**Kick-off: collaborative palletizing robot cell**

Packing lines in small plants still stack cartons by hand. They have neither room nor staff for a fenced palletizer. We will build a robot cell that takes cartons from the site's conveyor and stacks them beside the people working there. We plan 300 a year.

**Work**
- Cartons from 250 x 200 x 150 to 400 x 300 x 300 mm, up to 20 kg.
- One pallet on each side, so one can be changed while the other fills: 1,200 x 800 mm, and 1,200 x 1,200 mm for some customers.
- Stacks to 1.6 m, pallet included.
- 8 cartons a minute when nobody is near.

**Site**
- Floor space without pallets: 1.9 x 1.25 m.
- Mass: 600 kg at most. The site's forklift moves the cell between lines; its forks measure up to 125 x 50 mm and set 500 to 900 mm apart between centres.
- Supply: single-phase 230 V on a 16 A circuit, 3 kW mean draw; air at 6 bar through an 8 mm tube.
- Carton dust and the odd splash: IP54 for the arm.

**People**
- No fence. Contact limits follow ISO/TS 15066, crushing gaps ISO 13854. The site supplies any area scanner or light curtain.
- A carton must not drop when power or air fails.

**Interfaces**
- Tool face: ISO 9409-1-50-4-M6.
- The arm must also fit our customers' plinths: eight M10 bolts and two 8 mm dowels on a 210 mm circle, each dowel midway between two bolts.

**Our shop**
We are machine builders who weld, machine and assemble in small batches. Our deburring drum takes parts up to 300 mm long; edges on anything longer are worked by hand. Tooling has to pay off at hundreds of parts a year.

## Design

**1. Find the carton that sizes the arm**

The worst carton is the smallest one, in the far bottom corner of a 1,200 x 1,200 pallet. Its middle lies 1.49 m from the arm's upright axis. The wrist runs 182 mm to the side of that axis, so the links must span 1.48 m level. The cups hang 379 mm under the wrist axis.

The top of the stack sets a second case. To carry a 300 mm carton over 1.6 m, the cups must rise to about 1.95 m.

**2. Raise the shoulder rather than lengthen the arm**

A fixed shoulder at 1.5 m is the simplest layout. Its drum sweeps a 370 mm radius, while the pallets start 298 mm from the axis, so it would strike a tall stack. Moving the pallets out by 100 mm asks for 1.80 m of links and about 750 N m at full stretch. That is too near the 802 N m repeated peak of the largest reducer that a slim drum takes.

I put the arm on a lift with 650 mm of travel. The links are 900 and 750 mm. Fully raised, the shoulder drum's underside is at 1,774 mm, 174 mm above the stack.

**3. Five turning axes, with the gripper upright**

Cartons only turn about the vertical. Base swing, shoulder, elbow, wrist pitch and tool spin are enough. A third wrist joint would add about 3.4 kg at 1.65 m, or 55 N m at the shoulder.

**4. Let the reducers set the limits**

Carton, gripper and wrist weigh about 29 kg. At full stretch they load the shoulder with 29 x 9.81 x 1.65 = 470 N m. The arm's own weight adds about 200 N m (estimate).

| Axis | Need, N m | Motor x ratio, before losses | Reducer mean / peak | Brake x ratio |
|---|---|---|---|---|
| Shoulder | 670 | 8.2 x 120 = 984 | 586 / 802 | 960 |
| Elbow | 29 x 9.81 x 0.75 + 30 = 243 | 4.3 x 120 = 516 | 281 / 459 | 456 |
| Wrist pitch, swinging at 120°/s and 1.5 m reach | 20 kg x 6.6 m/s² x 0.53 m + 10 for the gripper = 80 | 1.25 x 100 = 125 | 64 / 107 | 100 |

- Base swing shares the shoulder's drive. With about 100 kg m² of arm and load, 580 N m gives 5.8 rad/s², and 120°/s in 0.36 s.
- Tool spin shares the wrist's drive. In such fast swings wrist pitch briefly passes its mean torque, but stays under its peak.
- The shoulder exceeds its mean torque beyond about 1.45 m. The controller may pass through there, or wait on the brake, but not work there for long.

**5. Build each joint as a cartridge in a T-shaped housing**

Motor, hollow reducer and brake are built up on the bench and slide in from the output end; encoder readers and drive board follow from the cap's end. The hollow shaft carries power and bus leads through the joint.

- Housings are sand-cast A356, with drums of 176, 154 and 96 mm. Turning a T from solid would waste most of the billet.
- Links are 6061 tube, 100 x 5 and 80 x 4 mm, with turned ends bonded and screwed in. At the shoulder end, 670 N m gives about 20 MPa in the plain tube.
- Links and joints meet in registers with radial countersunk screws, so no screw head stands out to catch a sleeve.
- In base, shoulder and elbow, a 3 mm aluminium plate carries the drive board's heat into the housing.

**6. Hide the lift in the cabinet**

A 150 mm square mast runs inside a 250 mm column on two size 25 rails. The lifted mass is about 140 kg, or 1,370 N.

- **Drive:** a 10 mm lead screw driven directly by the 2.4 N m servo gives 2π x 2.4 x 0.9 / 0.010 = 1,360 N, no more than the load. A 2:1 belt doubles that. It also puts the motor beside the column, as the 125 mm base has no height for it below.
- **Guides:** the carriages stand 132 mm apart in height. 670 N m makes 5.1 kN at each level, shared by two carriages rated 26.5 kN each.
- **Holding:** the load turns the screw with about 2.2 N m. A 5 N m brake sits on the screw itself, so a broken belt cannot drop the arm.

**7. Make the base wide in front and narrow between the pallets**

The base is a welded S235 box with a 15 mm deck. A 1,090 mm beam crosses the front, and a 580 mm spine lets the pallets stand close. The nearest tipping line lies about 0.37 m from the column's axis. 500 kg x 9.81 x 0.37 = 1.8 kN m stands against 670 N m. The floor pads also have anchor holes for hard stops.

Two fork pockets, 140 x 60 mm inside, lie 730 mm apart.

**8. Use two vacuum chambers with many small cups**

Thirty cups of 42 N hang under two extruded chambers. Twelve land fully on the smallest carton: 504 N against 196 N of weight. Valves in the uncovered cups close themselves. A light sensor between the chambers confirms the carton, because closed valves can imitate a good vacuum.

**9. Decide what happens near people and in a failure**

- Full speed is released only while the site's scanner or curtain reports a clear field. Otherwise arm and carton keep to 250 mm/s and must stop at 65 N wherever a face can be reached, and at 110 N, for the abdomen, elsewhere. The 140 N still set in the model, which ISO/TS 15066 allows on a clamped chest, would be 75 N too much for the face and 30 N for the abdomen. Whether motor current shows so little through the reducers has to be tested; if not, the joints need torque sensors.
- In normal work the lift stays at 300 mm or more, leaving 303 mm under its safety edge. It may work down to 120 mm only while the field is clear; to park it lower, a key must be held.
- The suction valves stay as last set when power fails.
- A 3 L tank falling from 6 to 2 bar gives 12 L. Four ejectors at 90 L/min use that in 2 s, in which the carton must be set down. Lowering it 1.6 m at 250 mm/s takes 6.4 s, and after a power cut the arm can't lower it at all. The tank must last for the longest way down, counted from the pressure switch's setting: 6.4 s x 6 L/s / (4.5 - 2) bar makes over 15 L, more than the cabinet's nose has room for. A battery must power that move; its size, and a place for both, have to be worked out.

**10. Route cables inside and air outside**

Power and bus leads pass through an energy chain beside the column, then through the joints. The air hose runs outside on clamps, with loops for each group of joints, so it can be changed without opening the arm.

**Making**

- Base and cabinet: laser-cut plate and folded 2 mm DC01, welded and powder coated. Small plates are tumbled; long edges are brushed in the flat.
- Column and mast: sawn tube, milled after welding, because welding would pull finished rail seats out of line.
- Housings and forearm elbow: sand cast, then milled at their mouths.
- Shafts, flanges, motor housings and bearing plates: turned.
- Caps: moulded ABS, 300 to 600 of each size a year. Whether their moulds, the casting patterns and the gripper's extrusion die pay off at such numbers has to be worked out from quotes.
- Gaskets: cut on steel-rule dies.
- Bought: motors, reducers, brakes, encoders, rails, screw, servo, air parts and electrics.

**Assembly and service**

1. Weld and coat the base; fit pads and levelling studs.
2. Build mast and column. Tighten the screw's support with the mast lowered, so the nut centres it, then bolt the column down.
3. Fit tank, servo and belt, then the electrics on their back plate, then the cabinet.
4. Add lift plate and foot.
5. Add joints and links from the foot outward, drawing the leads through; close the caps.
6. Fit gripper, cable box and hose; level and calibrate.

Electrics are reached by the side door, chain and tank by a hatch opposite. The pallet on that side must be out first.

**Check against the brief**

The model that follows still lacks two changes from section 9: the larger tank with its battery, and the lower contact limits. The cell can't be released without them, nor before the contact limits have been tested.

| Target | Verdict |
|---|---|
| 20 kg cartons | Not shown yet: at a strain wave reducer's usual 70% efficiency the shoulder's motor leaves 984 x 0.7 = 690 N m against an estimated 670, so losses and the arm's weight have to be worked out; the supplier must confirm the base swing bearing's tilting load |
| 1,200 x 800 pallet | Met on either side, each with its own stops and sensor: 1,419 of 1,650 mm needed with the lift at 300 mm |
| 1,200 x 1,200 pallet | Partly missed: far bottom corners need 1,639 mm with the lift at 120 mm, so only with a clear field; about 600 N m there briefly exceeds the mean rating. Question to the buyer: may these corners wait for a clear field? If not, the links, still 1,650 mm in the model, must span 1,724 mm. At full stretch that loads the shoulder with 29 x 9.81 x 1.724 + 220 (estimate) = 710 N m, more than the 690 N m that its motor leaves after losses. Whether it needs a stronger motor, and whether this load stays far enough under the 802 N m peak, must be checked first |
| 1.6 m stack | Met for reach: with the lift raised and the cups at 1.95 m, the farthest carton needs √(1.48² + 0.47²) = 1.55 of 1.65 m. The shoulder drum clears a full stack only with the lift above 476 mm, so it must rise before swinging past one; hose and paths close to the column to be tested |
| 8 a minute | To be tested; two swings of 1.1 s, four vertical moves of 0.8 s and 0.8 s for gripping make 6.2 s. At 1.5 m that swing pushes a 20 kg carton sideways on the cups with 20 x 5.8 x 1.5 = 174 N, so heavy cartons may need slower ones |
| Floor space | Met: 1,690 x 1,100 mm over pads and end covers |
| 600 kg | Met as drawn: 500 kg rated; the estimated weights add up to about 520. That leaves 80 kg for the larger tank and the battery, whose weight is still to be worked out |
| Forks | Met: 140 x 60 mm inside takes 125 x 50 mm, and 730 mm lies between 500 and 900 |
| 230 V, 3 kW mean | Mean draw met: 1.54 kW arm, 0.75 lift and 0.24 controls make 2.5 kW, about 2.8 with losses, though the lift takes only 1,370 N x 0.2 m/s = 0.27 kW while it rises; short peaks pass 16 A, so the site's breaker is to be tested |
| Air supply | Takes an 8 mm tube; the pressure left when four ejectors draw 360 L/min is to be tested |
| IP54 arm | To be tested |
| Contact and crushing limits | Contact to be tested; the controller's limits must come down from 140 N to 65 N for the face and 110 N for the abdomen, but contact is sensed from motor current, which may not show so little. Under the lift, 303 mm meets ISO 13854's 300 mm for a head |
| No dropped carton | Missed with this tank, and to be tested once section 9's change is made; 2 s of air is short for a high carton at slow speed, and a supply that sinks slowly to the pressure switch's 4.5 bar leaves only about 1.3 s |
| Tool and plinth faces | Met: four M6 and a 6 mm pin on 50 mm; eight M10 bolts and two 8 mm dowels on 210 mm, each dowel 22.5° from its neighbouring bolts |

design.py (build123d, millimetres) builds the pieces and their assembly, and ends with product, the parts list, where each made piece names the folder of its shop programs. Its other words: bodies: what moves as one, the first standing still; joins: how the copies of a body hold; joints: a tree, each at 0 in the pose drawn; after: joints that move first; holds_by: the pair that keeps a setting, or hand, or load; lifts_off: kept on by its weight, or free to be pulled out; loose: taken away before the rest moves; stops: copies that meet at the end of a range; couples: gears, screws, belts and cables; cables: drawn only; order: each copy with the way it comes from, and how far; show: about six seconds of the product at work; comes_out: pulls right out; yearly: how many are made in a year; spec: the ratings, loads, sizes and flows of such a product; turn: leaves its place by turning; drives: what moves each axis; tools: tool points with their payload; unit: two parts of one bought reducer or screw; tolerances: datums, sizes and fits that matter, by piece. Part 1 of 6:

FILE: design.py
"""Collaborative palletizing cell: a five-axis arm on a lifting mast, with a twin vacuum gripper."""
import math
from collections import defaultdict
from dataclasses import dataclass
from functools import cache

from build123d import *


# ---------------------------------------------------------------- arm: lengths and pose
SHOULDER_Z = 1212  # shoulder axis above the floor, mast lowered
UPPER_ARM = 900
FOREARM = 750
BASE_ANGLE = -15  # arm's plane against the cabinet's length
SHOULDER_ANGLE = 31  # forward from upright
ELBOW_ANGLE = 94  # bent from straight

LEAD_IN = 0.5  # chamfer of bores and spigots
EDGE_BREAK = 0.3  # on cut edges that a hand meets, where the piece is too large for the tumbler
SLIP = 0.08  # play of a spigot in its register
PRESS = 0.02  # grip of a bearing on its ground seat, and of a dowel in its hole
BOND = 0.05  # glue gap on a diameter
SUNK = 0.3  # a countersunk head lies this far under a round face
PITCH = {3: 0.5, 4: 0.7, 5: 0.8, 6: 1, 8: 1.25, 10: 1.5, 12: 1.75, 16: 2}
CLEAR = {3: 3.4, 4: 4.5, 5: 5.5, 6: 6.6, 8: 9, 10: 11, 12: 13.5, 16: 17.5}


@dataclass(frozen=True)
class Socket:
    """The register between two links: a spigot in a bore, held by a ring of countersunk radial screws."""
    d: float
    bore: float
    depth: float
    spigot_wall: float
    screw: int
    screw_length: float
    screws: int
    seat: float  # from the mouth to the screws


@dataclass(frozen=True)
class Reducer:
    """Hollow strain wave unit with its crossed roller bearing; heights count from its flange's seat."""
    size: int
    ratio: int
    torques: tuple  # at 2000 rpm, highest mean, repeated peak
    flange_d: float
    flange_t: float
    pcd: float
    screw: int
    screw_length: float
    body_d: float
    body_depth: float
    out_height: float
    out_d: float
    out_pcd: float
    out_screw: int
    out_screws: int
    dowel: tuple  # in its output: diameter, length
    bore: float
    grams: tuple  # housing, output, input shaft


@dataclass(frozen=True)
class Motor:
    """Frameless 48 V torque motor."""
    d: float
    stack: float
    overhang: float  # of the windings at each end
    rim: float
    gap_d: float
    bore: float
    slots: int
    poles: int
    torque: float
    grams: tuple  # stack, windings, rotor


@dataclass(frozen=True)
class Brake:
    """The case of a spring-applied brake, and the seat with two flats that drives its disc."""
    d: float
    h: float
    pcd: float
    screw: int
    screw_length: float
    seat: float
    flats: float
    grams: float


@dataclass(frozen=True)
class Core:
    """What sits on and round the rotor shaft; base, shoulder and elbow share one set, the wrists the other."""
    name: str
    input_d: float  # reducer's input end
    input_height: float
    input_pcd: float
    input_screw: int
    shaft_bore: float
    journal: float
    bearing_d: float
    wave_strip: float
    ring_seat: float
    ring_d: float
    tube_d: float
    tube_bore: float
    tube_tip: float  # takes the output encoder's ring
    brake: Brake
    pillar_pcd: float
    board_d: float
    board_hole: float
    notch: float  # width of the motor leads' way through the bearing plate
    phase: float  # phase leads and power pair, over their insulation
    wire: float


@dataclass(frozen=True)
class Drive:
    """One size of joint. The drum's axis is z, with the output toward -z; the branch points to +x."""
    name: str
    drum: float
    wall: float
    end: float  # from the branch's axis to the output end
    top: float  # and to the cap
    reach: float  # from the drum's axis to the branch's mouth
    blend: float
    cap: float
    cap_screw: int
    cap_ribs: int
    ring_bore: float  # takes the motor housing
    ring_depth: float
    flange_t: float  # motor housing's flange
    web: float  # output flange under its screws
    out_screw_length: float
    rotor_screw_length: float
    socket: Socket
    reducer: Reducer
    motor: Motor
    core: Core
    brake_torque: float
    rated: float
    peak: float
    speed: float

    # Heights along the drum's axis, from the output to the cap
    collar = property(lambda j: j.output - 2)  # seats on the next link's mouth
    output = property(lambda j: j.seat - j.reducer.out_height)
    seat = property(lambda j: -j.end - j.flange_t)
    input = property(lambda j: j.seat + j.reducer.body_depth + j.core.input_height)
    stack_start = property(lambda j: j.input + j.motor.overhang + 0.5)
    stack_end = property(lambda j: j.stack_start + j.motor.stack)
    rotor_end = property(lambda j: j.stack_end + MAGNET_OVERHANG)
    hub_end = property(lambda j: min(j.rotor_end, j.input + ROTOR_HUB))
    plate = property(lambda j: j.stack_end + j.motor.overhang + 2.5)
    bearing = property(lambda j: j.plate + 1)
    brake = property(lambda j: j.plate + PLATE_T)
    brake_back = property(lambda j: j.brake + j.core.brake.h)
    board = property(lambda j: j.brake_back + BOARD_PILLAR)
    shaft_end = property(lambda j: j.brake_back + 1 + RING_W)
    cooled = property(lambda j: j.board < j.top)  # its cover plate lies in the housing, and takes the board's heat there
    cover_t = property(lambda j: HEAT_PLATE_T if j.cooled else COVER_T)
    cover = property(lambda j: j.top - HEAT_PLATE_T if j.cooled else j.board + BOARD_T + COVER_PILLAR)
    tube_end = property(lambda j: j.brake_back + 2 * READER_H + 1)


# Joint interiors
MAGNET_OVERHANG, AIR_GAP, ROTOR_HUB = 2, 0.6, 34
PLATE_T, PLATE_LIP, PLATE_SCREW, PLATE_WALL = 12, 3, 3, 4  # bearing plate, and the motor housing round it
BEARING_W = 7  # rotor's rear bearing, 61808 or 61804
WAVE_ROOM, WAVE_FREE, WAVE_OVERLAP = 1.5, 2.7, 0.3  # its wave washer's fitted and free height, and how far it is drawn into its seat
TUBE_BEARING = (25, 32, 4)  # 61705: centres the long cable tubes at their encoder
PILOT = 3  # depth of the pilots on the reducer's two ends
BRAKE_RIM, BRAKE_PLAY, HUB_PLAY = 2, 0.02, 0.06  # a brake's register on the bearing plate, its play there, and its disc's play on the shaft
READER_L, READER_W, READER_H, READER_PITCH, READER_GAP, READER_ANGLE = 20, 13, 10, 13, 0.4, 135
READER_DOWEL, READER_DOWEL_L, READER_DOWELS = 2, 24, ((-3.5, -7), (-3.5, 7))  # they set the gap of both readers
RING_W, RING_TRACK, RING_HUB, RING_PLAY = 9, 4, 5, 0.02  # encoder rings
BOARD_PILLAR, COVER_PILLAR, BOARD_T, COVER_T = 25, 12, 1.6, 1.5
HEAT_PLATE_T, HEAT_PLATE_RIM, PLUG_WINDOW_X = 3, 3, 36
HEAT_BLOCK_X, HEAT_BLOCK_W, HEAT_BLOCK_L, GAP_PAD_T, GAP_PAD_ROOM = 25, 16, 40, 3, 2.4  # over the bridge's six switches
FUSE_AT, FUSE_L, FUSE_W, FUSE_H = (0, -34), 30, 12, 10  # on the elbow's cover plate
PILLAR_ANGLE, BRAKE_SCREW_ANGLE, NOTCH_R = 60, 90, 3
BUSH_WALL, BUSH_L = 1, 3  # rubber grommets
TUBE_SEAT, TUBE_STEP, TUBE_PRESS = 10, 0.5, 0.04  # the cable tube is pressed into the output flange up to its shoulder
SEAL_W, SEAL_SQUEEZE, SKIRT_WALL = 2, 0.4, 2.5  # gap seal and the output flange's skirt
CAP_WALL, CAP_EDGE, CAP_CREASE, CAP_SLOPE, CAP_DRAFT, CAP_FLOOR = 3, 6, 30, 7, 2, 3
CAP_GASKET_T, CAP_GAP = 1.5, 1  # closed-cell EPDM foam, which a cap's three screws can squeeze all round
GASKET_T, GASKET_GAP = 1, 0.8  # under the gripper's end caps
RIB_T, RIB_H, RIB_ANGLES = 4, 4, (90, 150, 180, 210, 270)  # inside the drums

LARGE_CORE = Core("Large", input_d=64, input_height=8, input_pcd=55, input_screw=4, shaft_bore=30, journal=40, bearing_d=52, wave_strip=0.6, ring_seat=36, ring_d=56,
                  tube_d=28, tube_bore=20, tube_tip=24, brake=Brake(104, 18, pcd=94, screw=4, screw_length=25, seat=39.5, flats=37, grams=800),
                  pillar_pcd=92, board_d=112, board_hole=22, notch=14, phase=3.5, wire=4.5)
SMALL_CORE = Core("Small", input_d=36, input_height=6, input_pcd=29, input_screw=3, shaft_bore=16, journal=20, bearing_d=32, wave_strip=0.3, ring_seat=18, ring_d=34,
                  tube_d=15, tube_bore=12, tube_tip=14, brake=Brake(66, 15, pcd=58, screw=3, screw_length=20, seat=19.5, flats=18.5, grams=250),
                  pillar_pcd=60, board_d=71, board_hole=12, notch=9, phase=1.8, wire=2.4)

LARGE = Drive("Large", drum=176, wall=6, end=92, top=90, reach=115, blend=8, cap=24, cap_screw=4, cap_ribs=8,
              ring_bore=148, ring_depth=23, flange_t=6, web=8, out_screw_length=20, rotor_screw_length=40,
              socket=Socket(d=160, bore=146, depth=19, spigot_wall=10, screw=6, screw_length=16, screws=16, seat=10),
              reducer=Reducer(40, 120, (382, 586, 802), flange_d=170, flange_t=14, pcd=158, screw=6, screw_length=30, body_d=140, body_depth=40, out_height=30,
                              out_d=118, out_pcd=100, out_screw=8, out_screws=12, dowel=(6, 16), bore=46, grams=(5100, 1540, 660)),
              motor=Motor(115, 50, 6.5, rim=2.8, gap_d=87, bore=72, slots=24, poles=28, torque=8.2, grams=(1330, 330, 680)),
              core=LARGE_CORE, brake_torque=8, rated=580, peak=800, speed=120)
MEDIUM = Drive("Medium", drum=154, wall=5, end=76, top=78, reach=96, blend=6, cap=24, cap_screw=4, cap_ribs=8,
               ring_bore=123, ring_depth=20, flange_t=5, web=8, out_screw_length=16, rotor_screw_length=40,
               socket=Socket(d=128, bore=116, depth=17, spigot_wall=10, screw=5, screw_length=16, screws=12, seat=9),
               reducer=Reducer(32, 120, (178, 281, 459), flange_d=148, flange_t=11, pcd=132, screw=5, screw_length=25, body_d=115, body_depth=32.5, out_height=25,
                               out_d=97, out_pcd=82, out_screw=6, out_screws=12, dowel=(5, 16), bore=36, grams=(2900, 850, 380)),
               motor=Motor(115, 25, 6.5, rim=2.8, gap_d=87, bore=72, slots=24, poles=28, torque=4.3, grams=(590, 330, 367)),
               core=LARGE_CORE, brake_torque=3.8, rated=280, peak=450, speed=120)
SMALL = Drive("Small", drum=96, wall=4, end=50, top=50, reach=64, blend=4, cap=36, cap_screw=3, cap_ribs=0,
              ring_bore=78, ring_depth=15, flange_t=4, web=6, out_screw_length=12, rotor_screw_length=30,
              socket=Socket(d=84, bore=74, depth=14, spigot_wall=8, screw=4, screw_length=12, screws=8, seat=8),
              reducer=Reducer(20, 100, (52, 64, 107), flange_d=90, flange_t=8, pcd=84, screw=3, screw_length=20, body_d=74, body_depth=25.5, out_height=19,
                              out_d=62, out_pcd=48, out_screw=4, out_screws=8, dowel=(4, 12), bore=21, grams=(900, 260, 120)),
              motor=Motor(70, 18, 5, rim=2, gap_d=51, bore=40, slots=18, poles=20, torque=1.25, grams=(175, 110, 105)),
              core=SMALL_CORE, brake_torque=1, rated=60, peak=105, speed=234)

# Forearm elbow: its mouth looks at the elbow joint, its far end is closed
ELBOW_DRUM, ELBOW_MOUTH, ELBOW_REACH, ELBOW_BLEND = 136, 94, 86, 4
ELBOW_BACK, ELBOW_EDGE, ELBOW_WALL = 82, 12, 5

# Link tubes, and the flared ends that are bonded into them
UPPER_TUBE, UPPER_WALL = 100, 5
FORE_TUBE, FORE_WALL = 80, 4
FLARE, WRIST_FLARE, FLARE_RIM, FLARE_ROUND = 26, 8, 3, 22
SLEEVE, SLEEVE_WALL, SLEEVE_GAP, SLEEVE_SCREW_AT = 50, 6, 0.3, 34
UPPER_LENGTH = UPPER_ARM - LARGE.reach - MEDIUM.reach - 2 * FLARE
FORE_LENGTH = FOREARM - ELBOW_REACH - SMALL.reach - FLARE - WRIST_FLARE
BAND_W, BAND_T, BAND_BOSS, BAND_SLOTS = 18, 0.7, 7, 24
HOSE_D, HOLDER_H, HOLDER_W = 21, 23, 12  # conduit NW 17
HOLDER_TURNS = (-55, -20, 40, -30, 0)  # on their studs, toward the hose's loops; from the lift plate to the wrist

# Foot
FOOT_D, FOOT_H, FOOT_FLANGE = 232, 40, 14
FOOT_PCD, FOOT_BOLTS, FOOT_DOWEL = 210, 8, 8
FOOT_DOWEL_ANGLE, DOWEL_SLOT_L, DOWEL_SLOT_W = 112.5, 12, FOOT_DOWEL + 0.04  # one dowel has a hole, the other a slot
FOOT_SLOT_W, FOOT_SLOT_H, FOOT_SLOT_ANGLE = 18, 10, 202.5  # cable way
LEAD_PITCH, BUS_D, FOOT_SEAL_L, FOOT_SEAL_SQUEEZE = 5, 3, 12, 0.9  # the arm's three leads in their seal

# Tool flange: ISO 9409-1-50-4-M6
TOOL_D, TOOL_H, TOOL_PCD, TOOL_RECESS, TOOL_RECESS_H, TOOL_PIN = 63, 37, 50, 31.5, 6, 6
TOOL_NOSE, TOOL_STEP_D = 7, 74  # it steps down to its nose in two rings
TOOL_BORE = 12  # way for a tool's lead

# Gripper
STEM_D, STEM_L, STEM_FLANGE, STEM_PCD = 35, 161, 8, 23
GRIP_PLATE_L, GRIP_PLATE_W, GRIP_PLATE_T = 262, 110, 8
BODY_W, BODY_H, BODY_PITCH = 120, 46, 172
BODY_L, BODY_TOP, BODY_FLOOR, BODY_SIDE = 250, 3, 6, 2
BODY_RIB_X, BODY_RIB_W, BODY_RIB_H, BODY_PORT = 35, 14, 14, 5  # screw ribs and ports of the profile
END_CAP_T = 8
CUP_D, CUP_H, CUP_HEX_H, CUP_PITCH, CUP_COLUMNS = 40, 47, 5, 41, 3
CUP_ROWS = 5  # all cups land on a carton's top
G18, G18_PITCH = 9.73, 0.907  # G1/8
EJECTOR_Y, SWITCH_Y = 88, 70
CARTON_SENSOR_Y, CARTON_SENSOR = 38, (35, 10)  # between the bodies it looks down on the carton; its length under and over the plate's top
SIDE_SCREW_Y, SIDE_SCREW_Z = 105, 6  # close the fixing holes in the bodies' sides
STRAPS = ((-50, 20), (-98, 28))  # upper edge under the tool flange, width
STRAP_T, TIE_W, TIE_T = 1.5, 4.8, 1.2

# ---------------------------------------------------------------- base
BEAM_FRONT, BEAM_BACK, BEAM_HALF = -810, -570, 545
SPINE_HALF = 290
SPINE_END = 700
DECK_Z, FLOOR_Z = 125, 6
DECK_T, FLOOR_T, BASE_WALL = 15, 8, 10
DECK_CORNER = 1.5
WALL_H = DECK_Z - DECK_T - FLOOR_Z - FLOOR_T
END_COVER_T, END_COVER_EDGE = 2, 8
FLOOR_DRAINS = ((BEAM_FRONT + 40, 0), (SPINE_END - 40, 0))
FORK_W, FORK_H, FORK_WALL, FORK_X = 150, 70, 5, (-300, 430)  # evenly about the spine's middle
FORK_WINDOW = (153, 71.5, 7)  # width, height, corner: passes the largest tube of EN 10219, 151.2 x 70.7 with corners of 8
SENSOR_X, SENSOR_D = (BEAM_BACK + SPINE_END) / 2, 18
PALLET_STOP, PALLET_STOP_X = (80, 60, 8), (-450, 300)  # they take the pallet, and the sensor lies 5 behind their faces
LUG_L, LUG_W, LUG_T, LUG_Z, STUD_AT = 50, 60, 12, 40, 28
PAD_L, PAD_T, STUD_L, ANCHOR_D = 86, 15, 85, 14

# ---------------------------------------------------------------- lift, inside the cabinet
LIFT_TRAVEL, LIFT_OVERRUN = 650, 2
WORK_FLOOR = 300  # with people near the lift stays above this, which leaves a head's room over the roof (ISO 13854), unless it is being parked
LIFT_PLATE_Z, LIFT_PLATE_T, LIFT_PLATE_D = 1030, 12, 252
EDGE_W, EDGE_H = 10, 7  # safety edge under the plate's rim
HOLDER_AT = (118, 62)
COLUMN, COLUMN_WALL, COLUMN_TOP = 250, 8, 1013
COLUMN_FOOT = (-175, 175, 136, 12)  # from x, to x, half width, thickness
COLUMN_BOLTS = [(x, y) for x in (-150, 150) for y in (-118, -75, 75, 118)]
COLUMN_Z = DECK_Z + COLUMN_FOOT[3]
FLANGE_W, FLANGE_T, COLUMN_GAP = 50, 18, 6  # the column stands on two milled flanges, its sawn end clear of the foot
FLANGE_RELIEF = (10, 2)  # keeps their seats off the weld
MAST, MAST_WALL, MAST_PLATE_T, MAST_HEAD_T, MAST_Z, MAST_PCD = 150, 10, 15, 13, 143, 100
MAST_HEAD, MAST_L = MAST - 8, LIFT_PLATE_Z - MAST_HEAD_T - MAST_Z
NUT_Z, NUT_PLATE, NUT_PLATE_T, NUT_PLATE_R = 240, 125, 18, 20  # it clears the narrowest bore of EN 10219, 127.8 with corners of 20
NUT_DOWEL, NUT_DOWEL_L, NUT_DOWEL_PITCH = 10, 30, 70  # four of them carry the mast on the nut's plate
RAIL_W, RAIL_H, RAIL_L, RAIL_PITCH, RAIL_SEAT = 23, 22, 870, 60, 2  # profile rail 25
CARRIAGE_H, CARRIAGE_W, CARRIAGE_L, CARRIAGE_PITCH, CARRIAGE_Z = 40, 48, 84, 35, (838, 970)
GUIDE_PLATE, GUIDE_Z = (210, 212, 18), sum(CARRIAGE_Z) / 2  # carries a rail's two carriages
GUIDE_PAD, GUIDE_PAD_AT, GUIDE_SCREW_PITCH = (30, 200, 8.5), 88, 80  # its seats by the column's corners, milled after welding
GUIDE_X = COLUMN / 2 + GUIDE_PAD[2]
SPACER_D, GUIDE_WINDOW = 65, 70
SPACER_T = GUIDE_X - (MAST / 2 - RAIL_SEAT + CARRIAGE_H)  # the second plate's pair is ground to the measured gap
SPACER_SHOULDER, SPACER_PLAY = 4, 0.15  # its groove holds the carriage sideways, and takes the widest of a lot
SPACER_DOWEL, SPACER_DOWEL_L = 10, 30  # half in the spacer, half in the guide plate
EAR_Y, EAR_W, BUFFER_L, BUFFER_W, BUFFER_T = 110, 50, 30, 46, 5  # the mast's stop ears
EAR_Z = COLUMN_Z + LIFT_OVERRUN + BUFFER_T
SCREW_D, SCREW_LEAD, SCREW_L, SCREW_Z, SCREW_JOURNAL, SCREW_END = 25, 10, 780, 202, 20, 17  # ball screw
NUT_D, NUT_L, NUT_FLANGE, NUT_FLANGE_T, NUT_PCD = 40, 85, 62, 12, 51
SUPPORT_D, SUPPORT_FLANGE, SUPPORT_FLANGE_T, SUPPORT_PCD, SUPPORT_TOP, SUPPORT_NUT = 57, 85, 15, 70, 180, 10  # the screw's fixed bearing
SUPPORT_HOLE, SUPPORT_FLOAT = 36, 9  # wide holes in the column's foot let it settle under the nut
LIFT_BRAKE, LIFT_BRAKE_TORQUE, STAND_H = Brake(84, 18, pcd=74, screw=4, screw_length=25, seat=24, flats=21, grams=550), 5, 30  # on the screw itself
LIFT_BRAKE_Z, BRAKE_LEAD_X = COLUMN_Z + SUPPORT_FLANGE_T + STAND_H, -51
BELT_PITCH, BELT_W, BELT_L, BIG_TEETH, SMALL_TEETH = 5, 15, 700, 48, 24  # HTD 5M
PULLEY_Z, PULLEY_W, PULLEY_HUB, END_WASHER = 96, 19, 9, (28, 3)
SERVO_X, SERVO_W, SERVO_L, SERVO_PILOT, SERVO_PCD, SERVO_SHAFT = 259, 80, 175, 70, 90, 19  # 80 mm flange
SERVO_PLATE, SERVO_PLATE_T, SERVO_BOLT_PITCH, BELT_TAKE_UP = (146, 170), 10, (48, 144), 10  # covers the belt, and slides each way to tension it
SERVO_Z = DECK_Z + SERVO_PLATE_T
BELT_WAY = (-62, 470, 110)  # opening in the deck: from x, to x, width
BOX_X, BOX_Y, BOX_H, BOX_T, BOX_LIP = (-280, -120), (-125, -25), 56, 3, 20  # cable box on the lift plate
CHAIN_D, CHAIN_R, CHAIN_X, CHAIN_Z = 50, 75, -225, 415  # closed energy chain: its loop hangs across the nose, round this height
CHAIN_END, CHAIN_HOLE, CHAIN_SCREW_AT = (64, 84, 4), 55, 35
ANCHOR_L, ANCHOR_W, ANCHOR_T, ANCHOR_Z = 145, 76, 8, 760  # shelf on the column for the chain's fixed end
TUBES_IN_CHAIN, TUBE_BEND = -8, 32  # the gripper's tubes lie off the chain's middle, and turn in the box with this radius
HOSE_GLAND, HOSE_GLAND_FLATS, HOSE_GLAND_L, HOSE_GRIP, HOSE_BORE = 25, 30, 28, 18, 17  # M25 x 1.5: the hose begins in it
BOX_TAB, HOSE_GLAND_Z = (44, 46), 28  # bent up from the box's floor for that gland, so the lid lifts off freely
GROMMETS = {"Outlet grommet": 16, "Roof grommet": CHAIN_D + 6}  # their holes
WIPER_T, WIPER_RIM = 3, 20  # under the roof, round mast and rails

# ---------------------------------------------------------------- cabinet
NOSE_X, NOSE_CHAMFER, REAR_X, CABINET_HALF, ROOF_Z = -315, 25, 684, 165, 1020
SEAMS = (-128, 78)
SLOPE_X = 468  # the roof falls at 45 degrees from here
SHEET, BEND_R, RETURN = 2, 2, 18
DOOR_X, DOOR_TOP, DOOR_GAP, DOOR_MARGIN, DOOR_RETURN = (176, 666), 983, 2, 16, 16
DOOR_BOTTOM = 170
HINGE_Z, HINGE_L, HINGE_W, HINGE_PIN = (265, 820), 46, 23, 5
LOCK_X, LOCK_Z, DOOR_SWING = 629, 612, 178
DOOR_SEAL_W, DOOR_SEAL_T, DOOR_SEAL_SQUEEZE = 10, 3, 0.8
RATING_PLATE, RATING_PLATE_AT = (56, 20, 1), (272, 1002)
HATCH, HATCH_AT, HATCH_RIM = (116, 760), (-212, 580), 16  # in the nose's far side, for chain, tank, fittings and guide
LAMP_X = 423
CLEAT, CLEAT_T, CLEAT_L, CLEAT_X = 25, 5, 50, (-230, 128, 620)
AIR_Y, AIR_Z, AIR_OUT = (-20, -80), 490, 45  # filter-regulator and lubricator on the nose
AIR_BODY, AIR_ELBOW_AT, BOWL_SLOTS = 53, 17, 6
G14, G14_PITCH = 13.16, 1.337  # G1/4
PRESSURE_SWITCH_AT = (-20, 620)  # y and z of its screw in the nose
TANK_D, TANK_L, TANK_X, TANK_Z = 140, 230, -232, 215  # air for 2 s of suction after the supply fails
BULKHEADS = [(y, z) for y in (-90, 90) for z in (273, 320)] + [(AIR_Y[1] - AIR_BODY / 2 - AIR_ELBOW_AT, AIR_Z)]  # four spares, and the way in from the lubricator
GUARD_SOCKETS = ((110, 175), (70, 160))  # for the site's area scanner or light curtain, and for a pendant with stop button and enabling switch
SCREEN_W, SCREEN_H, SCREEN_AT, BUTTONS_AT = 204, 146, 100, 235  # in the slope
FAN, FAN_PITCH, FAN_Z, MAIN_SWITCH_Z, INLET_Z = 120, 105, 330, 660, 190  # in the rear wall
PANEL_X, PANEL_TOP, PANEL_T, PANEL_FOOT_X = (60, 660), 960, 4, 330  # back plate
EARTH_AT, SHELL_EARTH_AT, DOOR_EARTH_AT = (250, 370), (150, 400), (215, 560)  # on back plate, door side and door
LUG_SHEET, LOCK_WASHER_T, EARTH_STUD_L = 1, 0.7, 10
DIN_L, DIN_AT = 310, ((320, 860), (320, 470))  # top-hat rails 35 x 7.5

# ---------------------------------------------------------------- the work
PALLET_L, PALLET_W, PALLET_H, PALLET_BAR, PALLET_AT = 1100, 740, 100, 40, (-5, -668)
CARTON_L, CARTON_W, CARTON_H = 320, 235, 235
CARTONS = [(-332, -830, 90, 0), (-332, -465, 90, 0), *[(x, y, 0, 0) for x in (-50, 273) for y in (-893, -656, -419)],
           (30, -898, 0, 1), (312, -868, 90, 1), (262, -543, 90, 1)]  # x, y, turn, layer
PICKED, HOIST = CARTONS[4], 300


# ================================================================ drawing aids
UP = (Align.CENTER, Align.CENTER, Align.MIN)
DOWN = (Align.CENTER, Align.CENTER, Align.MAX)
FLIP = Rot(180, 0, 0)


class Round(float):
    """A corner of a half section that has this radius; a plain number is a chamfer."""


@dataclass(frozen=True)
class Holes:
    """Like holes; each place's z points out of the face. kind: plain, tapped, reamed or sunk (for a countersunk screw)."""
    places: list
    d: float
    depth: float
    kind: str = "plain"
    blind: bool = False
    screw: float = 0
    fine: float = 0

    pitch = property(lambda h: h.fine or PITCH[h.d])
    core = property(lambda h: round(h.d - (h.pitch if h.kind == "tapped" else 0.2), 1))
    drilled = property(lambda h: h.depth + (3 * h.pitch if h.kind == "tapped" else round(h.d / 2)))
    sink = property(lambda h: 2.24 * h.screw + 2 * SUNK)


def clearance(places, screw, depth):
    return Holes(places, CLEAR[screw], depth)


def tapped(places, screw, depth, blind=False, fine=0):
    return Holes(places, screw, depth, "tapped", blind, fine=fine)


def countersunk(places, screw, depth):
    return Holes(places, CLEAR[screw], depth, "sunk", screw=screw)


def spots(points, z=0, under=False):
    return [Pos(x, y, z) * (FLIP if under else Pos()) for x, y in points]


def polar(radius, angle):
    return radius * math.cos(math.radians(angle)), radius * math.sin(math.radians(angle))


def grid(dx, dy, x=0, y=0):
    return [(x + i * dx / 2, y + k * dy / 2) for i in (-1, 1) for k in (-1, 1)]


def bolt_circle(pcd, count, z, start=0, under=False):
    return spots([polar(pcd / 2, start + 360 * i / count) for i in range(count)], z, under)


def radial(d, count, z):
    """Places round a barrel that look outward, half a pitch off its x axis."""
    return [Rot(0, 0, 360 * (i + 0.5) / count) * Pos(d / 2, 0, z) * Rot(0, 90, 0) for i in range(count)]


def drill(*patterns):
    """Cuts hole patterns into the part that is being built."""
    for h in patterns:
        with Locations(*[at * Pos(0, 0, 0.01) for at in h.places]):
            Cylinder(h.d / 2, h.depth + (0.01 if h.blind else 0.5), align=DOWN, mode=Mode.SUBTRACT)
            if h.kind in ("tapped", "reamed") and h.blind:
                Cylinder(h.core / 2, h.drilled, align=DOWN, mode=Mode.SUBTRACT)
            if h.kind == "sunk":
                Cone(1, h.sink / 2 + 0.01, h.sink / 2 - 0.99, align=DOWN, mode=Mode.SUBTRACT)


def half_section(points):
    """The half section of a round piece about z: (radius, z), then the corner's chamfer or Round if it has one."""
    with BuildSketch(Plane.XZ) as section:
        Polygon(*[p[:2] for p in points], align=None)
        for r, z, *edge in points:
            if edge:
                corner = section.vertices().sort_by_distance((r, z, 0))[0]
                (fillet if isinstance(edge[0], Round) else chamfer)(corner, float(edge[0]))
    return section.sketch


def folded(corners, thickness, plane=Plane.XY):
    """The section of a bent sheet whose middle runs through the corners."""
    with BuildSketch(plane) as section:
        with BuildLine():
            FilletPolyline(*corners, radius=1.5 * thickness)
        trace(line_width=thickness)
    return section.sketch


def deburred(blank, thickness, *bores):
    """A cut plate, sheet or tube with its edges broken on both faces; of the round holes, only those of these diameters."""
    def is_cut(edge):
        if edge.is_closed:
            return round(2 * edge.radius, 2) in bores
        one, other = normals[edge]
        return one.dot(other) < 0.5 and abs(edge.length - thickness) > 0.01

    with BuildPart() as piece:
        add(blank)
        normals = defaultdict(list)
        for face in piece.faces():
            for edge in face.edges():
                normals[edge].append(face.normal_at(edge @ 0.5))
        chamfer([edge for edge in normals if len(normals[edge]) == 2 and is_cut(edge)], EDGE_BREAK)
    return piece.part


def disc(d, z0, z1, mode=Mode.ADD):
    with Locations((0, 0, min(z0, z1))):
        Cylinder(d / 2, abs(z1 - z0), align=UP, mode=mode)


def block(x, y, z, mode=Mode.ADD):
    with Locations((min(x), min(y), min(z))):
        Box(*[abs(b - a) for a, b in (x, y, z)], align=Align.MIN, mode=mode)


def hexagon(flats, z):
    with BuildSketch(Plane.XY.offset(z)) as section:
        RegularPolygon(flats / 2, 6, major_radius=False)
    return section.sketch


def ring(bore, d, z0, z1):
    with BuildPart() as part:
        disc(d, z0, z1)
        disc(bore, z0, z1, Mode.SUBTRACT)
    return part.part


# ================================================================ arm: housings, caps and links
def mouth(reach):
    """The mouth of a branch, looking out of it."""
    return Pos(reach, 0, 0) * Rot(0, 90, 0)


def socket_holes(s, at):
    return countersunk([at * p for p in radial(s.d, s.screws, -s.seat)], s.screw, (s.d - s.bore) / 2 + 0.5)


def spigot_holes(s, collar):
    return tapped(radial(s.bore - SLIP, s.screws, collar - s.seat), s.screw, s.spigot_wall + 0.5)


def cap_spots(j):
    return [polar(j.drum / 2 - 1.5 * j.cap_screw - 2, 120 * i) for i in range(3)]


def reducer_spots(j):
    return [polar(j.reducer.pcd / 2, 15 + 30 * i) for i in range(12)]


def housing_holes(j):
    grip = j.reducer.screw_length - j.reducer.flange_t - j.flange_t
    return {"cap": tapped(spots(cap_spots(j), j.top - HEAT_PLATE_T * j.cooled), j.cap_screw, 7.5 + j.cooled, blind=True),
            "reducer": tapped(spots(reducer_spots(j), -j.end, under=True), j.reducer.screw, grip + 2 * PITCH[j.reducer.screw], blind=True),
            "branch": socket_holes(j.socket, mouth(j.reach))}


def housing_skin(j, stock=0):
    """The outside of a joint housing; stock lengthens its three ends."""
    with BuildPart() as skin:
        with Locations((0, 0, -j.end - stock)):
            Cylinder(j.drum / 2, j.end + j.top + 2 * stock, rotation=(0, 0, 180), align=UP)
        with Locations(mouth(0)):
            Cylinder(j.socket.d / 2, j.reach + stock, align=UP)
        fillet([e for e in skin.edges() if e.geom_type not in (GeomType.CIRCLE, GeomType.LINE)], j.blend)
    return skin.part


def branch_room(s, reach, stock, beyond):
    """The hollow of a branch: its register, and a wider room behind that the cutter runs out into."""
    start, bore = reach - s.depth - 1, s.bore / 2 - stock
    lead = [] if stock else [(bore, reach - LEAD_IN), (bore + LEAD_IN, reach)]
    last = bore if stock else bore + LEAD_IN
    with BuildPart() as room:
        revolve(mouth(0) * half_section([(0, 0), (s.bore / 2 + 1, 0), (s.bore / 2 + 1, start - 1), (bore, start + stock), *lead,
                                         (last, reach + beyond), (0, reach + beyond)]), Axis.X)
    return room.part


def housing_room(j, stock=0, beyond=1):
    """The hollow of a joint housing; stock narrows its two registers, beyond lengthens it past the ends."""
    inner, bore, ledge = j.drum / 2 - j.wall, j.ring_bore / 2 - stock, -j.end + j.ring_depth
    lead = [(bore, -j.end - beyond)] if stock else [(bore + LEAD_IN, -j.end - beyond), (bore + LEAD_IN, -j.end), (bore, -j.end + LEAD_IN)]
    boss, boss_low = 1.5 * j.cap_screw - 0.5, j.socket.bore / 2 + 2
    with BuildPart() as room:
        revolve(Rot(0, 0, 165) * half_section([(0, -j.end - beyond), *lead, (bore, ledge), (inner, ledge, Round(3)),
                                               (inner, j.top + beyond), (0, j.top + beyond)]), Axis.Z)
        with BuildSketch(Plane.XY.offset(boss_low)):  # bosses for the cap's screws
            with BuildSketch(mode=Mode.PRIVATE) as between:
                Circle(inner + 0.3)
                with PolarLocations(cap_spots(j)[0][0], 3):
                    Circle(boss, mode=Mode.SUBTRACT)
                fillet(between.vertices(), 3)
            Circle(j.drum / 2 + boss)
            add(between.sketch, mode=Mode.SUBTRACT)
        extrude(amount=j.top + stock - boss_low + (not stock) * beyond, mode=Mode.SUBTRACT)
        with BuildSketch(Plane.XY.offset(ledge + 6)):  # ribs
            for angle in RIB_ANGLES:
                with Locations(Rot(0, 0, angle) * Pos(inner + 1, 0)):
                    SlotOverall(2 * min(RIB_H, inner - j.ring_bore / 2 - 2) + 2, RIB_T)
        extrude(amount=j.top - ledge - 12, mode=Mode.SUBTRACT)
        add(branch_room(j.socket, j.reach, stock, beyond))
    return room.part


def joint_housing(j):
    with BuildPart() as housing:
        add(housing_skin(j))
        add(housing_room(j), mode=Mode.SUBTRACT)
        if j.cooled:
            disc(j.drum - 2 * HEAT_PLATE_RIM, j.cover, j.top, Mode.SUBTRACT)  # seat of the cover plate
        drill(*housing_holes(j).values())
    return housing.part


ELBOW_MOUTHS = (Pos(0, 0, ELBOW_MOUTH), mouth(ELBOW_REACH))


def elbow_skin(stock=0):
    s, neck = MEDIUM.socket, ELBOW_MOUTH - MEDIUM.socket.depth
    with BuildPart() as skin:
        revolve(Rot(0, 0, 180) * half_section([(0, -ELBOW_BACK - 3), (ELBOW_DRUM / 2, -ELBOW_BACK, Round(ELBOW_EDGE)), (ELBOW_DRUM / 2, neck - 7),
                                               (s.d / 2, neck), (s.d / 2, ELBOW_MOUTH + stock), (0, ELBOW_MOUTH + stock)]), Axis.Z)
        with Locations(mouth(0)):
            Cylinder(s.d / 2, ELBOW_REACH + stock, align=UP)
        fillet([e for e in skin.edges() if e.geom_type not in (GeomType.CIRCLE, GeomType.LINE)], ELBOW_BLEND)
    return skin.part


def elbow_room(stock=0, beyond=1):
    s, inner, start = MEDIUM.socket, ELBOW_DRUM / 2 - ELBOW_WALL, ELBOW_MOUTH - MEDIUM.socket.depth - 1
    bore, back = s.bore / 2 - stock, -ELBOW_BACK + ELBOW_WALL
    lead = [(bore, ELBOW_MOUTH + beyond)] if stock else [(bore, ELBOW_MOUTH - LEAD_IN), (bore + LEAD_IN, ELBOW_MOUTH), (bore + LEAD_IN, ELBOW_MOUTH + beyond)]
    with BuildPart() as room:
        revolve(Rot(0, 0, 180) * half_section([(0, back - 3), (inner, back, Round(ELBOW_EDGE - ELBOW_WALL)), (inner, start - 9),
                                               (bore, start + 9 * stock / (inner - s.bore / 2)), *lead, (0, ELBOW_MOUTH + beyond)]), Axis.Z)
        add(branch_room(s, ELBOW_REACH, stock, beyond))
    return room.part


def make_forearm_elbow():
    with BuildPart() as elbow:
        add(elbow_skin())
        add(elbow_room(), mode=Mode.SUBTRACT)
        drill(*[socket_holes(MEDIUM.socket, at) for at in ELBOW_MOUTHS])
    return elbow.part


def cap_dome(j, inset=0):
    """A cap's outside, or with inset its hollow: flat on the far half, falling toward the branch."""
    r, h = j.drum / 2 - inset, j.cap - CAP_GAP - inset
    with BuildPart() as dome:
        Cone(r, r - h * math.tan(math.radians(CAP_DRAFT)), h, rotation=(0, 0, 180), align=UP)
        split(bisect_by=Plane(Location((0, 0, h), (0, CAP_SLOPE, 0))), keep=Keep.BOTTOM)
        fillet(dome.edges().filter_by(Axis.Y), CAP_CREASE - inset)
        fillet([e for e in dome.edges() if e.geom_type != GeomType.LINE and e.bounding_box().min.Z > 1], CAP_EDGE - inset)
    return dome.part


def cap_bosses(j):
    well, h = 0.75 * j.cap_screw + 0.9, j.cap
    with BuildPart() as bosses:
        with Locations(*cap_spots(j)):
            Cone(well + 1.7, well + 1.7 + h / 60, h, align=UP)
    return bosses.part


def cap_feet(j):
    """They pass through the gasket and set its squeeze."""
    with BuildPart() as feet:
        with Locations(*cap_spots(j)):
            Cone(j.cap_screw / 2 + 1.3, j.cap_screw / 2 + 1.4, CAP_GAP, align=DOWN)
    return feet.part


def cap_recesses(j):
    """Screw wells, and the grooves between the ribs."""
    well, h, pitch = 0.75 * j.cap_screw + 0.9, j.cap, round(0.042 * j.drum, 1)
    with BuildPart() as recesses:
        with Locations(*spots(cap_spots(j), CAP_FLOOR)):
            Cone(well, well + h / 60, h, align=UP)
            Cone(CLEAR[j.cap_screw] / 2, CLEAR[j.cap_screw] / 2 + 0.08, CAP_FLOOR + CAP_GAP, align=DOWN)
        if j.cap_ribs:
            with BuildSketch(Plane(Location((0, 0, j.cap - CAP_GAP), (0, CAP_SLOPE, 0)) * Rot(90, 0, 0))):
                for i in range(j.cap_ribs):
                    x = 5 + i * pitch
                    Polygon((x - 1.2, -0.7), (x + 1.2, -0.7), (x + 2.4, 1), (x - 2.4, 1), align=None)
            extrude(amount=j.drum / 2, both=True)
    return recesses.part


def joint_cap(j):
    with BuildPart() as cap:
        add(cap_dome(j))
        add(cap_dome(j, CAP_WALL) - cap_bosses(j), mode=Mode.SUBTRACT)
        add(cap_feet(j))
        add(cap_recesses(j), mode=Mode.SUBTRACT)
    return cap.part


def cap_gasket(j):
    with BuildPart() as gasket:
        with BuildSketch():
            Circle(j.drum / 2 - 0.2)
            Circle(j.drum / 2 - 4, mode=Mode.SUBTRACT)
            with Locations(*cap_spots(j)):
                Circle(j.cap_screw / 2 + 4.6)
                Circle(j.cap_screw / 2 + 1.6, mode=Mode.SUBTRACT)
        extrude(amount=CAP_GASKET_T)
    return gasket.part


def tube_end_section(s, tube, wall, flare):
    """Spigot below z = 0, the flare above it, then the sleeve that is bonded into the tube."""
    spigot, sleeve = (s.bore - SLIP) / 2, (tube - 2 * wall - SLEEVE_GAP) / 2
    inside, hollow = s.bore / 2 - s.spigot_wall, sleeve - SLEEVE_WALL
    if flare == FLARE:
        neck = [(s.d / 2, FLARE_RIM), (tube / 2, FLARE_RIM + 7, Round(min(FLARE_ROUND, flare - 10)))]
        throat = [(hollow, 6), (inside, -5)]
    else:
        neck = [(s.d / 2, FLARE_RIM), (tube / 2, flare - 1)]
        hollow, throat = inside, []
    return half_section([(inside, -s.depth), (spigot, -s.depth, LEAD_IN), (spigot, 0), (s.d / 2, 0), *neck, (tube / 2, flare), (sleeve, flare),
                         (sleeve, flare + SLEEVE, 1), (hollow, flare + SLEEVE), *throat])


def tube_end_holes(s, tube, wall, flare):
    sleeve = tube - 2 * wall - SLEEVE_GAP
    return [spigot_holes(s, 0), tapped(radial(sleeve, 4, flare + SLEEVE_SCREW_AT), 4, SLEEVE_WALL + 1.5)]


def tube_end(*sizes):
    with BuildPart() as end:
        revolve(tube_end_section(*sizes), Axis.Z)
        drill(*tube_end_holes(*sizes))
    return end.part


SHOULDER_END = (LARGE.socket, UPPER_TUBE, UPPER_WALL, FLARE)
UPPER_ELBOW_END = (MEDIUM.socket, UPPER_TUBE, UPPER_WALL, FLARE)
FORE_ELBOW_END = (MEDIUM.socket, FORE_TUBE, FORE_WALL, FLARE)
WRIST_END = (SMALL.socket, FORE_TUBE, FORE_WALL, WRIST_FLARE)
UPPER_LINK = (UPPER_TUBE, UPPER_WALL, UPPER_LENGTH)
FORE_LINK = (FORE_TUBE, FORE_WALL, FORE_LENGTH)


def link_tube_holes(d, wall, length):  # under the band clamps
    return countersunk(radial(d, 4, SLEEVE_SCREW_AT) + radial(d, 4, length - SLEEVE_SCREW_AT), 4, wall + 0.5)


def link_tube(d, wall, length):
    with BuildPart() as tube:
        disc(d, 0, length)
        Hole(d / 2 - wall)
        drill(link_tube_holes(d, wall, length))
    return tube.part


def foot_section():
    s, relief = LARGE.socket, FOOT_H - LARGE.socket.depth - 2
    return half_section([(s.bore / 2 + 1, 0), (FOOT_D / 2, 0, LEAD_IN), (FOOT_D / 2, FOOT_FLANGE, 1.5), (s.d / 2, FOOT_FLANGE, Round(8)),
                         (s.d / 2, FOOT_H), (s.bore / 2, FOOT_H, LEAD_IN), (s.bore / 2, relief), (s.bore / 2 + 1, relief)])


FOOT_DOWELS = [polar(FOOT_PCD / 2, angle) for angle in (FOOT_DOWEL_ANGLE, FOOT_DOWEL_ANGLE + 180)]
DOWEL_SLOT = Rot(0, 0, FOOT_DOWEL_ANGLE) * Pos(-FOOT_PCD / 2, 0)
FOOT_HOLES = {"bolts": clearance(bolt_circle(FOOT_PCD, FOOT_BOLTS, 0, under=True), 10, FOOT_FLANGE),
              "dowel": Holes(spots(FOOT_DOWELS[:1], under=True), FOOT_DOWEL + 0.02, FOOT_FLANGE, "reamed"),
              "socket": socket_holes(LARGE.socket, Pos(0, 0, FOOT_H))}


def make_arm_foot():
    with BuildPart() as foot:
        revolve(foot_section(), Axis.Z)
        with Locations(Rot(0, 0, FOOT_SLOT_ANGLE)):
            Box(FOOT_D / 2 + 1, FOOT_SLOT_W, FOOT_SLOT_H, align=(Align.MIN, Align.CENTER, Align.MIN), mode=Mode.SUBTRACT)
        with BuildSketch(), Locations(DOWEL_SLOT):
            RectangleRounded(DOWEL_SLOT_L, DOWEL_SLOT_W, 3)
        extrude(amount=FOOT_FLANGE, mode=Mode.SUBTRACT)
        drill(*FOOT_HOLES.values())
    return foot.part


def make_foot_cable_seal():  # the lift plate squeezes it round the leads
    with BuildPart() as seal:
        block((-FOOT_SEAL_L, 0), (-FOOT_SLOT_W / 2, FOOT_SLOT_W / 2), (-FOOT_SEAL_SQUEEZE, FOOT_SLOT_H))
        for k in (-1, 0, 1):
            with Locations(Pos(0, k * LEAD_PITCH, FOOT_SLOT_H / 2) * Rot(0, 90, 0)):
                Hole((LARGE_CORE.wire if k else BUS_D) / 2 + 0.1)
    return seal.part


def tool_flange_section():
    s = SMALL.socket
    floor, step = -s.depth - 2, TOOL_NOSE - TOOL_H
    return half_section([(TOOL_BORE / 2, -TOOL_H + TOOL_RECESS_H), (TOOL_RECESS / 2, -TOOL_H + TOOL_RECESS_H), (TOOL_RECESS / 2, -TOOL_H, LEAD_IN),
                         (TOOL_D / 2, -TOOL_H, LEAD_IN), (TOOL_D / 2, step), (TOOL_STEP_D / 2, step, 2), (TOOL_STEP_D / 2, floor - 5), (s.d / 2, floor - 5, 2),
                         (s.d / 2, 0), (s.bore / 2, 0, LEAD_IN), (s.bore / 2, floor), (TOOL_BORE / 2, floor)])


TOOL_PIN_SPOT = polar(TOOL_PCD / 2, 90)
TOOL_HOLES = {"screws": tapped(bolt_circle(TOOL_PCD, 4, -TOOL_H, 45, under=True), 6, 10, blind=True),
              "pin": Holes(spots([TOOL_PIN_SPOT], -TOOL_H, under=True), TOOL_PIN + 0.02, 7, "reamed", blind=True),
              "socket": socket_holes(SMALL.socket, Pos())}


def make_tool_flange():
    with BuildPart() as flange:
        revolve(tool_flange_section(), Axis.Z)
        drill(*TOOL_HOLES.values())
    return flange.part


# ================================================================ joints: the made parts inside
def motor_housing_section(j):
    r, m = j.reducer, j.motor
    bore, outside, floor, rear = (m.d + BOND) / 2, m.d / 2 + PLATE_WALL, j.seat + r.body_depth + 1, j.brake - PLATE_LIP
    pilot, rim = (j.ring_bore - SLIP) / 2, m.d / 2 - m.rim + 1
    if j.ring_bore > 2 * outside:
        waist = [(pilot, floor + 4, 1), (outside - 0.25, floor + 4)]
    else:
        waist = [(pilot, -j.end + j.ring_depth), (outside - 0.25, -j.end + j.ring_depth + 1)]
    return half_section([(r.body_d / 2, j.seat, LEAD_IN), (r.flange_d / 2, j.seat), (r.flange_d / 2, -j.end, LEAD_IN), (pilot, -j.end), *waist,
                         (outside - 0.25, rear), (bore, rear, LEAD_IN), (bore, j.stack_start), (rim, j.stack_start), (rim, floor), (r.body_d / 2, floor)])


def motor_housing_holes(j):
    return {"flange": clearance(spots(reducer_spots(j), j.seat, under=True), j.reducer.screw, j.flange_t),
            "plate": countersunk(radial(j.motor.d + 2 * PLATE_WALL - 0.5, 4, j.plate + 4.2), PLATE_SCREW, PLATE_WALL)}


def motor_housing(j):
    with BuildPart() as housing:
        revolve(motor_housing_section(j), Axis.Z)
        drill(*motor_housing_holes(j).values())
    return housing.part


def bearing_plate_section(j):
    """Its rim centres the brake, and with that the encoders' readers, on the rotor's bearing."""
    c, spigot, seat = j.core, j.motor.d / 2, 1 + BEARING_W + WAVE_ROOM
    outside, rim = spigot + PLATE_WALL - 0.25, PLATE_T + BRAKE_RIM
    return half_section([(c.bearing_d / 2, 0, LEAD_IN), (spigot, 0, LEAD_IN), (spigot, PLATE_T - PLATE_LIP), (outside, PLATE_T - PLATE_LIP), (outside, rim, LEAD_IN),
                         (c.brake.d / 2, rim, LEAD_IN), (c.brake.d / 2, PLATE_T), (c.bearing_d / 2 - 2.5, PLATE_T), (c.bearing_d / 2 - 2.5, seat), (c.bearing_d / 2, seat)])


def brake_screws(b, z):
    return bolt_circle(b.pcd, 3, z, BRAKE_SCREW_ANGLE)


def notch_floor(j):
    """The motor's leads rise through a notch at +x, so that they pass the housing's pilot bore with the drive."""
    return j.core.brake.d / 2 - 1.5


def bearing_plate_holes(j):
    return {"brake": tapped(brake_screws(j.core.brake, PLATE_T), j.core.brake.screw, PLATE_T),
            "housing": tapped(radial(j.motor.d, 4, 4.2), PLATE_SCREW, 6, blind=True)}

def bearing_plate(j):
    with BuildPart() as plate:
        revolve(bearing_plate_section(j), Axis.Z)
        with BuildSketch(), Locations((notch_floor(j), 0)):
            RectangleRounded(j.motor.d, j.core.notch, NOTCH_R, align=(Align.MIN, Align.CENTER))
        extrude(amount=PLATE_T + BRAKE_RIM, mode=Mode.SUBTRACT)
        drill(*bearing_plate_holes(j).values())
    return plate.part


def rotor_shaft_section(j, stock=0):
    """stock is left on the bearing's seat, for grinding."""
    c, seat, start = j.core, (j.motor.bore - BOND) / 2, j.stack_start - MAGNET_OVERHANG
    journal, shoulder, ring_z, ring_seat = (c.journal + PRESS) / 2 + stock, c.journal / 2 + 1.5, j.brake_back + 1, (c.ring_seat - RING_PLAY) / 2
    brake_seat, (_, outer, width) = (c.brake.seat - HUB_PLAY) / 2, TUBE_BEARING
    rear = [(c.shaft_bore / 2, j.shaft_end)]
    if c is LARGE_CORE:
        rear = [((outer - PRESS) / 2, j.shaft_end, 0.3), ((outer - PRESS) / 2, j.shaft_end - width), (c.shaft_bore / 2, j.shaft_end - width)]
    return half_section([(c.input_d / 2, j.input - PILOT, 0.3), (seat + 2.5, j.input - PILOT), (seat + 2.5, start), (seat, start), (seat, j.hub_end, LEAD_IN),
                         (shoulder, j.hub_end), (shoulder, j.bearing), (journal, j.bearing), (journal, j.bearing + BEARING_W), (brake_seat, j.bearing + BEARING_W + 1),
                         (brake_seat, ring_z, 0.3), (ring_seat, ring_z), (ring_seat, j.shaft_end, 0.3), *rear, (c.shaft_bore / 2, j.input), (c.input_d / 2, j.input)])


def rotor_shaft_holes(j):
    return clearance(bolt_circle(j.core.input_pcd, 6, j.hub_end, 30), j.core.input_screw, j.hub_end - j.input)


def brake_flats(b, z0, z1):
    """Cuts the two flats that drive a brake's disc."""
    for side in (-1, 1):
        block((side * (b.flats - HUB_PLAY) / 2, side * b.seat), (-b.seat, b.seat), (z0, z1), Mode.SUBTRACT)


def rotor_shaft(j):
    with BuildPart() as shaft:
        revolve(rotor_shaft_section(j), Axis.Z)
        brake_flats(j.core.brake, j.brake, j.brake_back + 1)
        drill(rotor_shaft_holes(j))
    return shaft.part


def output_flange_section(j):
    r, s, c = j.reducer, j.socket, j.core
    skirt, heads, nose = j.drum / 2 - SKIRT_WALL, j.seat - r.flange_t - r.screw - 1, j.output + PILOT - 0.5
    spigot, inside, web, hub = (s.bore - SLIP) / 2, s.bore / 2 - s.spigot_wall, j.output - j.web, j.output - TUBE_SEAT
    tube = c.tube_d / 2 - TUBE_STEP
    return half_section([(skirt, -j.end - SEAL_W), (j.drum / 2, -j.end - SEAL_W, 0.3), (j.drum / 2, heads - 1, Round(3)), (s.d / 2, j.collar), (spigot, j.collar),
                         (spigot, j.collar - s.depth, LEAD_IN), (inside, j.collar - s.depth), (inside, web), (tube + 3, web), (tube + 3, hub - 2), (c.tube_bore / 2, hub - 2),
                         (c.tube_bore / 2, hub), (tube, hub), (tube, j.output, 0.2), (r.out_d / 2, j.output), (r.out_d / 2, nose, LEAD_IN),
                         (r.body_d / 2 + 1, nose), (r.body_d / 2 + 1, heads), (skirt, heads)])


def output_dowel(r):
    """Between two of the output screws."""
    return polar(r.out_pcd / 2, 180 / r.out_screws)


def output_flange_holes(j):
    r = j.reducer
    return {"output": clearance(bolt_circle(r.out_pcd, r.out_screws, j.output), r.out_screw, j.web), "spigot": spigot_holes(j.socket, j.collar),
            "dowel": Holes(spots([output_dowel(r)], j.output), r.dowel[0] - PRESS, j.web, "reamed")}


def output_flange(j):
    with BuildPart() as flange:
        revolve(output_flange_section(j), Axis.Z)
        drill(*output_flange_holes(j).values())
    return flange.part


def cable_tube_section(j):
    c, start = j.core, j.output - TUBE_SEAT + 0.5
    r, spigot, tip = c.tube_d / 2, (c.tube_d + TUBE_PRESS) / 2 - TUBE_STEP, (c.tube_tip - RING_PLAY) / 2
    inner, _, width = TUBE_BEARING
    rear = [(r, j.shaft_end + 1)]
    if c is LARGE_CORE:
        rear = [(r, j.shaft_end - width - 1), ((inner - PRESS) / 2, j.shaft_end - width - 1), ((inner - PRESS) / 2, j.shaft_end + 1)]
    return half_section([(c.tube_bore / 2, start), (spigot, start, 0.3), (spigot, j.output), (r, j.output), *rear, (tip, j.shaft_end + 1), (tip, j.tube_end, 0.3),
                         (c.tube_bore / 2, j.tube_end)])


def cable_tube(j):
    with BuildPart() as tube:
        revolve(cable_tube_section(j), Axis.Z)
    return tube.part


def pillar_spots(c):
    return [polar(c.pillar_pcd / 2, PILLAR_ANGLE + 120 * i) for i in range(3)]


def drive_board(c):
    with BuildPart() as board:
        disc(c.board_d, 0, BOARD_T)
        Hole(c.board_hole / 2)
        with Locations(*pillar_spots(c)):
            Hole(1.6)
        if c is LARGE_CORE:
            x = socket_spot(c, "motor")[0] + 3.2  # pegs of the Mega-Fit motor socket
            with Locations((x, 10.9), (x, -10.9)):
                Hole(1.5)
    return board.part


POWER_SOCKETS = {"power in": -32, "power out": 32, "motor": 0}  # their angles on a drive board
SOCKET_ANGLES = POWER_SOCKETS | {"bus in": 88, "bus out": -88, "motor encoder": 137, "output encoder": 160, "brake": 208}
# The large boards' XT60 plugs have no sheath: their leads are soldered across the cups and sleeved, and leave sideways under the cap
# The wrists' caps leave no room over a power plug, so their boards have screw terminals that take the leads from the side
TERMINAL_TURNS = {"power in": 0, "power out": 0, "motor": 180}  # from outward: a boss of the cap stands before the motor's
TERMINAL_FACE, TERMINAL_WIRE, TERMINAL_H = 4.5, 3.5, 9.2  # from its pins to its mouths, their height and its own


def socket_spot(c, name):
    """Where a plug stands on the drive board."""
    return polar(c.board_d / 2 - (7.5 if c is SMALL_CORE else 11), SOCKET_ANGLES[name])


def make_small_cover_plate():
    """Keeps the cables off the board; cut back where the plugs stand."""
    c = SMALL_CORE
    with BuildPart() as plate:
        with BuildSketch() as outline:
            Circle(c.pillar_pcd / 2 + 5)
            with Locations((c.pillar_pcd / 4 + 5, 0)):
                Rectangle(c.board_d, c.board_d, align=(Align.MIN, Align.CENTER), mode=Mode.SUBTRACT)
            fillet(outline.vertices().filter_by(lambda v: v.X > 0), 2)
            with Locations(socket_spot(c, "power in"), socket_spot(c, "power out")):
                Circle(7, mode=Mode.SUBTRACT)
            Circle(c.tube_bore / 2, mode=Mode.SUBTRACT)
            with Locations(*pillar_spots(c)):
                Circle(CLEAR[3] / 2, mode=Mode.SUBTRACT)
        extrude(amount=COVER_T)
    return plate.part


HEAT_BLOCK_SCREWS = [(0, -12), (0, 12)]
FUSE_SCREWS = [(-FUSE_L / 2 - 4, 0), (FUSE_L / 2 + 4, 0)]
FUSE_HOLES = tapped([Pos(*FUSE_AT) * at for at in spots(FUSE_SCREWS, HEAT_PLATE_T)], 3, HEAT_PLATE_T)


def heat_plate(j):
    """The cover plate of base, shoulder and elbow: the cap's screws clamp it on the housing, on thermal paste."""
    c = j.core
    with BuildPart() as plate:
        with BuildSketch():
            with BuildSketch(mode=Mode.PRIVATE) as window:  # for the plugs and their leads
                Circle(j.drum / 2 - 13)
                with Locations((PLUG_WINDOW_X, 0)):
                    Rectangle(j.drum, j.drum, align=(Align.MIN, Align.CENTER), mode=Mode.INTERSECT)
                with Locations(*[Pos(*socket_spot(c, name)) * Rot(0, 0, SOCKET_ANGLES[name]) for name in ("power in", "power out")]):
                    Rectangle(14, 24)
                fillet(window.vertices(), 2)
            Circle(j.drum / 2 - HEAT_PLATE_RIM - 0.2)
            add(window.sketch, mode=Mode.SUBTRACT)
            Circle(c.tube_bore / 2, mode=Mode.SUBTRACT)
            with Locations(*cap_spots(j), *[(HEAT_BLOCK_X + x, y) for x, y in HEAT_BLOCK_SCREWS]):
                Circle(CLEAR[4] / 2, mode=Mode.SUBTRACT)
        extrude(amount=HEAT_PLATE_T)
        if j is MEDIUM:
            drill(FUSE_HOLES)
    return plate.part


def heat_block_height(j):
    return round(j.cover - j.board - BOARD_T - GAP_PAD_ROOM, 1)


HEAT_BLOCK_HOLES = tapped(spots(HEAT_BLOCK_SCREWS), 4, 7, blind=True)


def heat_block(j):
    with BuildPart() as part:
        Box(HEAT_BLOCK_W, HEAT_BLOCK_L, heat_block_height(j), align=DOWN)
        drill(HEAT_BLOCK_HOLES)
    return part.part


# ================================================================ joints: the bought parts inside
def reducer_holes(j):
    r, c = j.reducer, j.core
    return {"output": tapped(bolt_circle(r.out_pcd, r.out_screws, j.output, under=True), r.out_screw, j.out_screw_length - j.web + 2, blind=True),
            "dowel": Holes(spots([output_dowel(r)], j.output, under=True), r.dowel[0] + 0.04, r.dowel[1] - j.web + 1, blind=True),
            "input": tapped(bolt_circle(c.input_pcd, 6, j.input, 30), c.input_screw, 7.5, blind=True)}


def reducer_housing(j):
    r = j.reducer
    back = j.seat + r.body_depth
    with BuildPart() as case:
        disc(r.body_d - 0.02, j.output + PILOT + 0.5, back)
        chamfer(case.edges().filter_by(GeomType.CIRCLE), 0.8)
        disc(r.flange_d, j.seat - r.flange_t, j.seat)
        disc(r.out_d + 0.9, j.output, j.seat - 2, Mode.SUBTRACT)  # the output turns in here, on its crossed rollers
        disc(j.core.input_d + 0.8, back - 6, back, Mode.SUBTRACT)  # the input turns in its lip seal
        disc(r.bore + 8.9, j.output, back, Mode.SUBTRACT)
        drill(clearance(spots(reducer_spots(j), j.seat), r.screw, r.flange_t))
    return case.part


def reducer_output(j):
    r = j.reducer
    with BuildPart() as output:
        disc(r.out_d - 0.02, j.output, j.seat - 2.3)
        chamfer(output.edges().filter_by(GeomType.CIRCLE), LEAD_IN)
        disc(r.bore + 8.9, j.output, j.seat, Mode.SUBTRACT)
        drill(reducer_holes(j)["output"], reducer_holes(j)["dowel"])
    return output.part


def reducer_input(j):
    r = j.reducer
    with BuildPart() as shaft:
        disc(j.core.input_d - 0.02, j.seat + r.body_depth - 5.6, j.input)
        chamfer(shaft.edges().filter_by(GeomType.CIRCLE), LEAD_IN)
        disc(r.bore + 8, j.output + 1, j.input)
        disc(r.bore, j.output, j.input, Mode.SUBTRACT)
        drill(reducer_holes(j)["input"])
    return shaft.part


def motor_stator(m):
    with BuildPart() as stack:
        disc(m.d, 0, m.stack)
        Hole(m.gap_d / 2)
        with PolarLocations(m.gap_d / 2, m.slots):
            Box(2.4, 1.2, m.stack, align=UP, mode=Mode.SUBTRACT)  # slot mouths between the teeth
    return stack.part


def motor_windings(m):
    outer, inner = m.d / 2 - m.rim, m.gap_d / 2 + 1.3
    with BuildPart() as windings:
        for z in (-m.overhang, m.stack):
            revolve(half_section([(inner, z, 1), (outer, z, 1), (outer, z + m.overhang, 1), (inner, z + m.overhang, 1)]), Axis.Z)
        for z in (-m.overhang, m.stack + m.overhang):
            with Locations((0, 0, z)), PolarLocations((outer + inner) / 2, m.slots):
                Box(outer - inner + 2, 1, m.overhang, mode=Mode.SUBTRACT)  # between the coils
    return windings.part
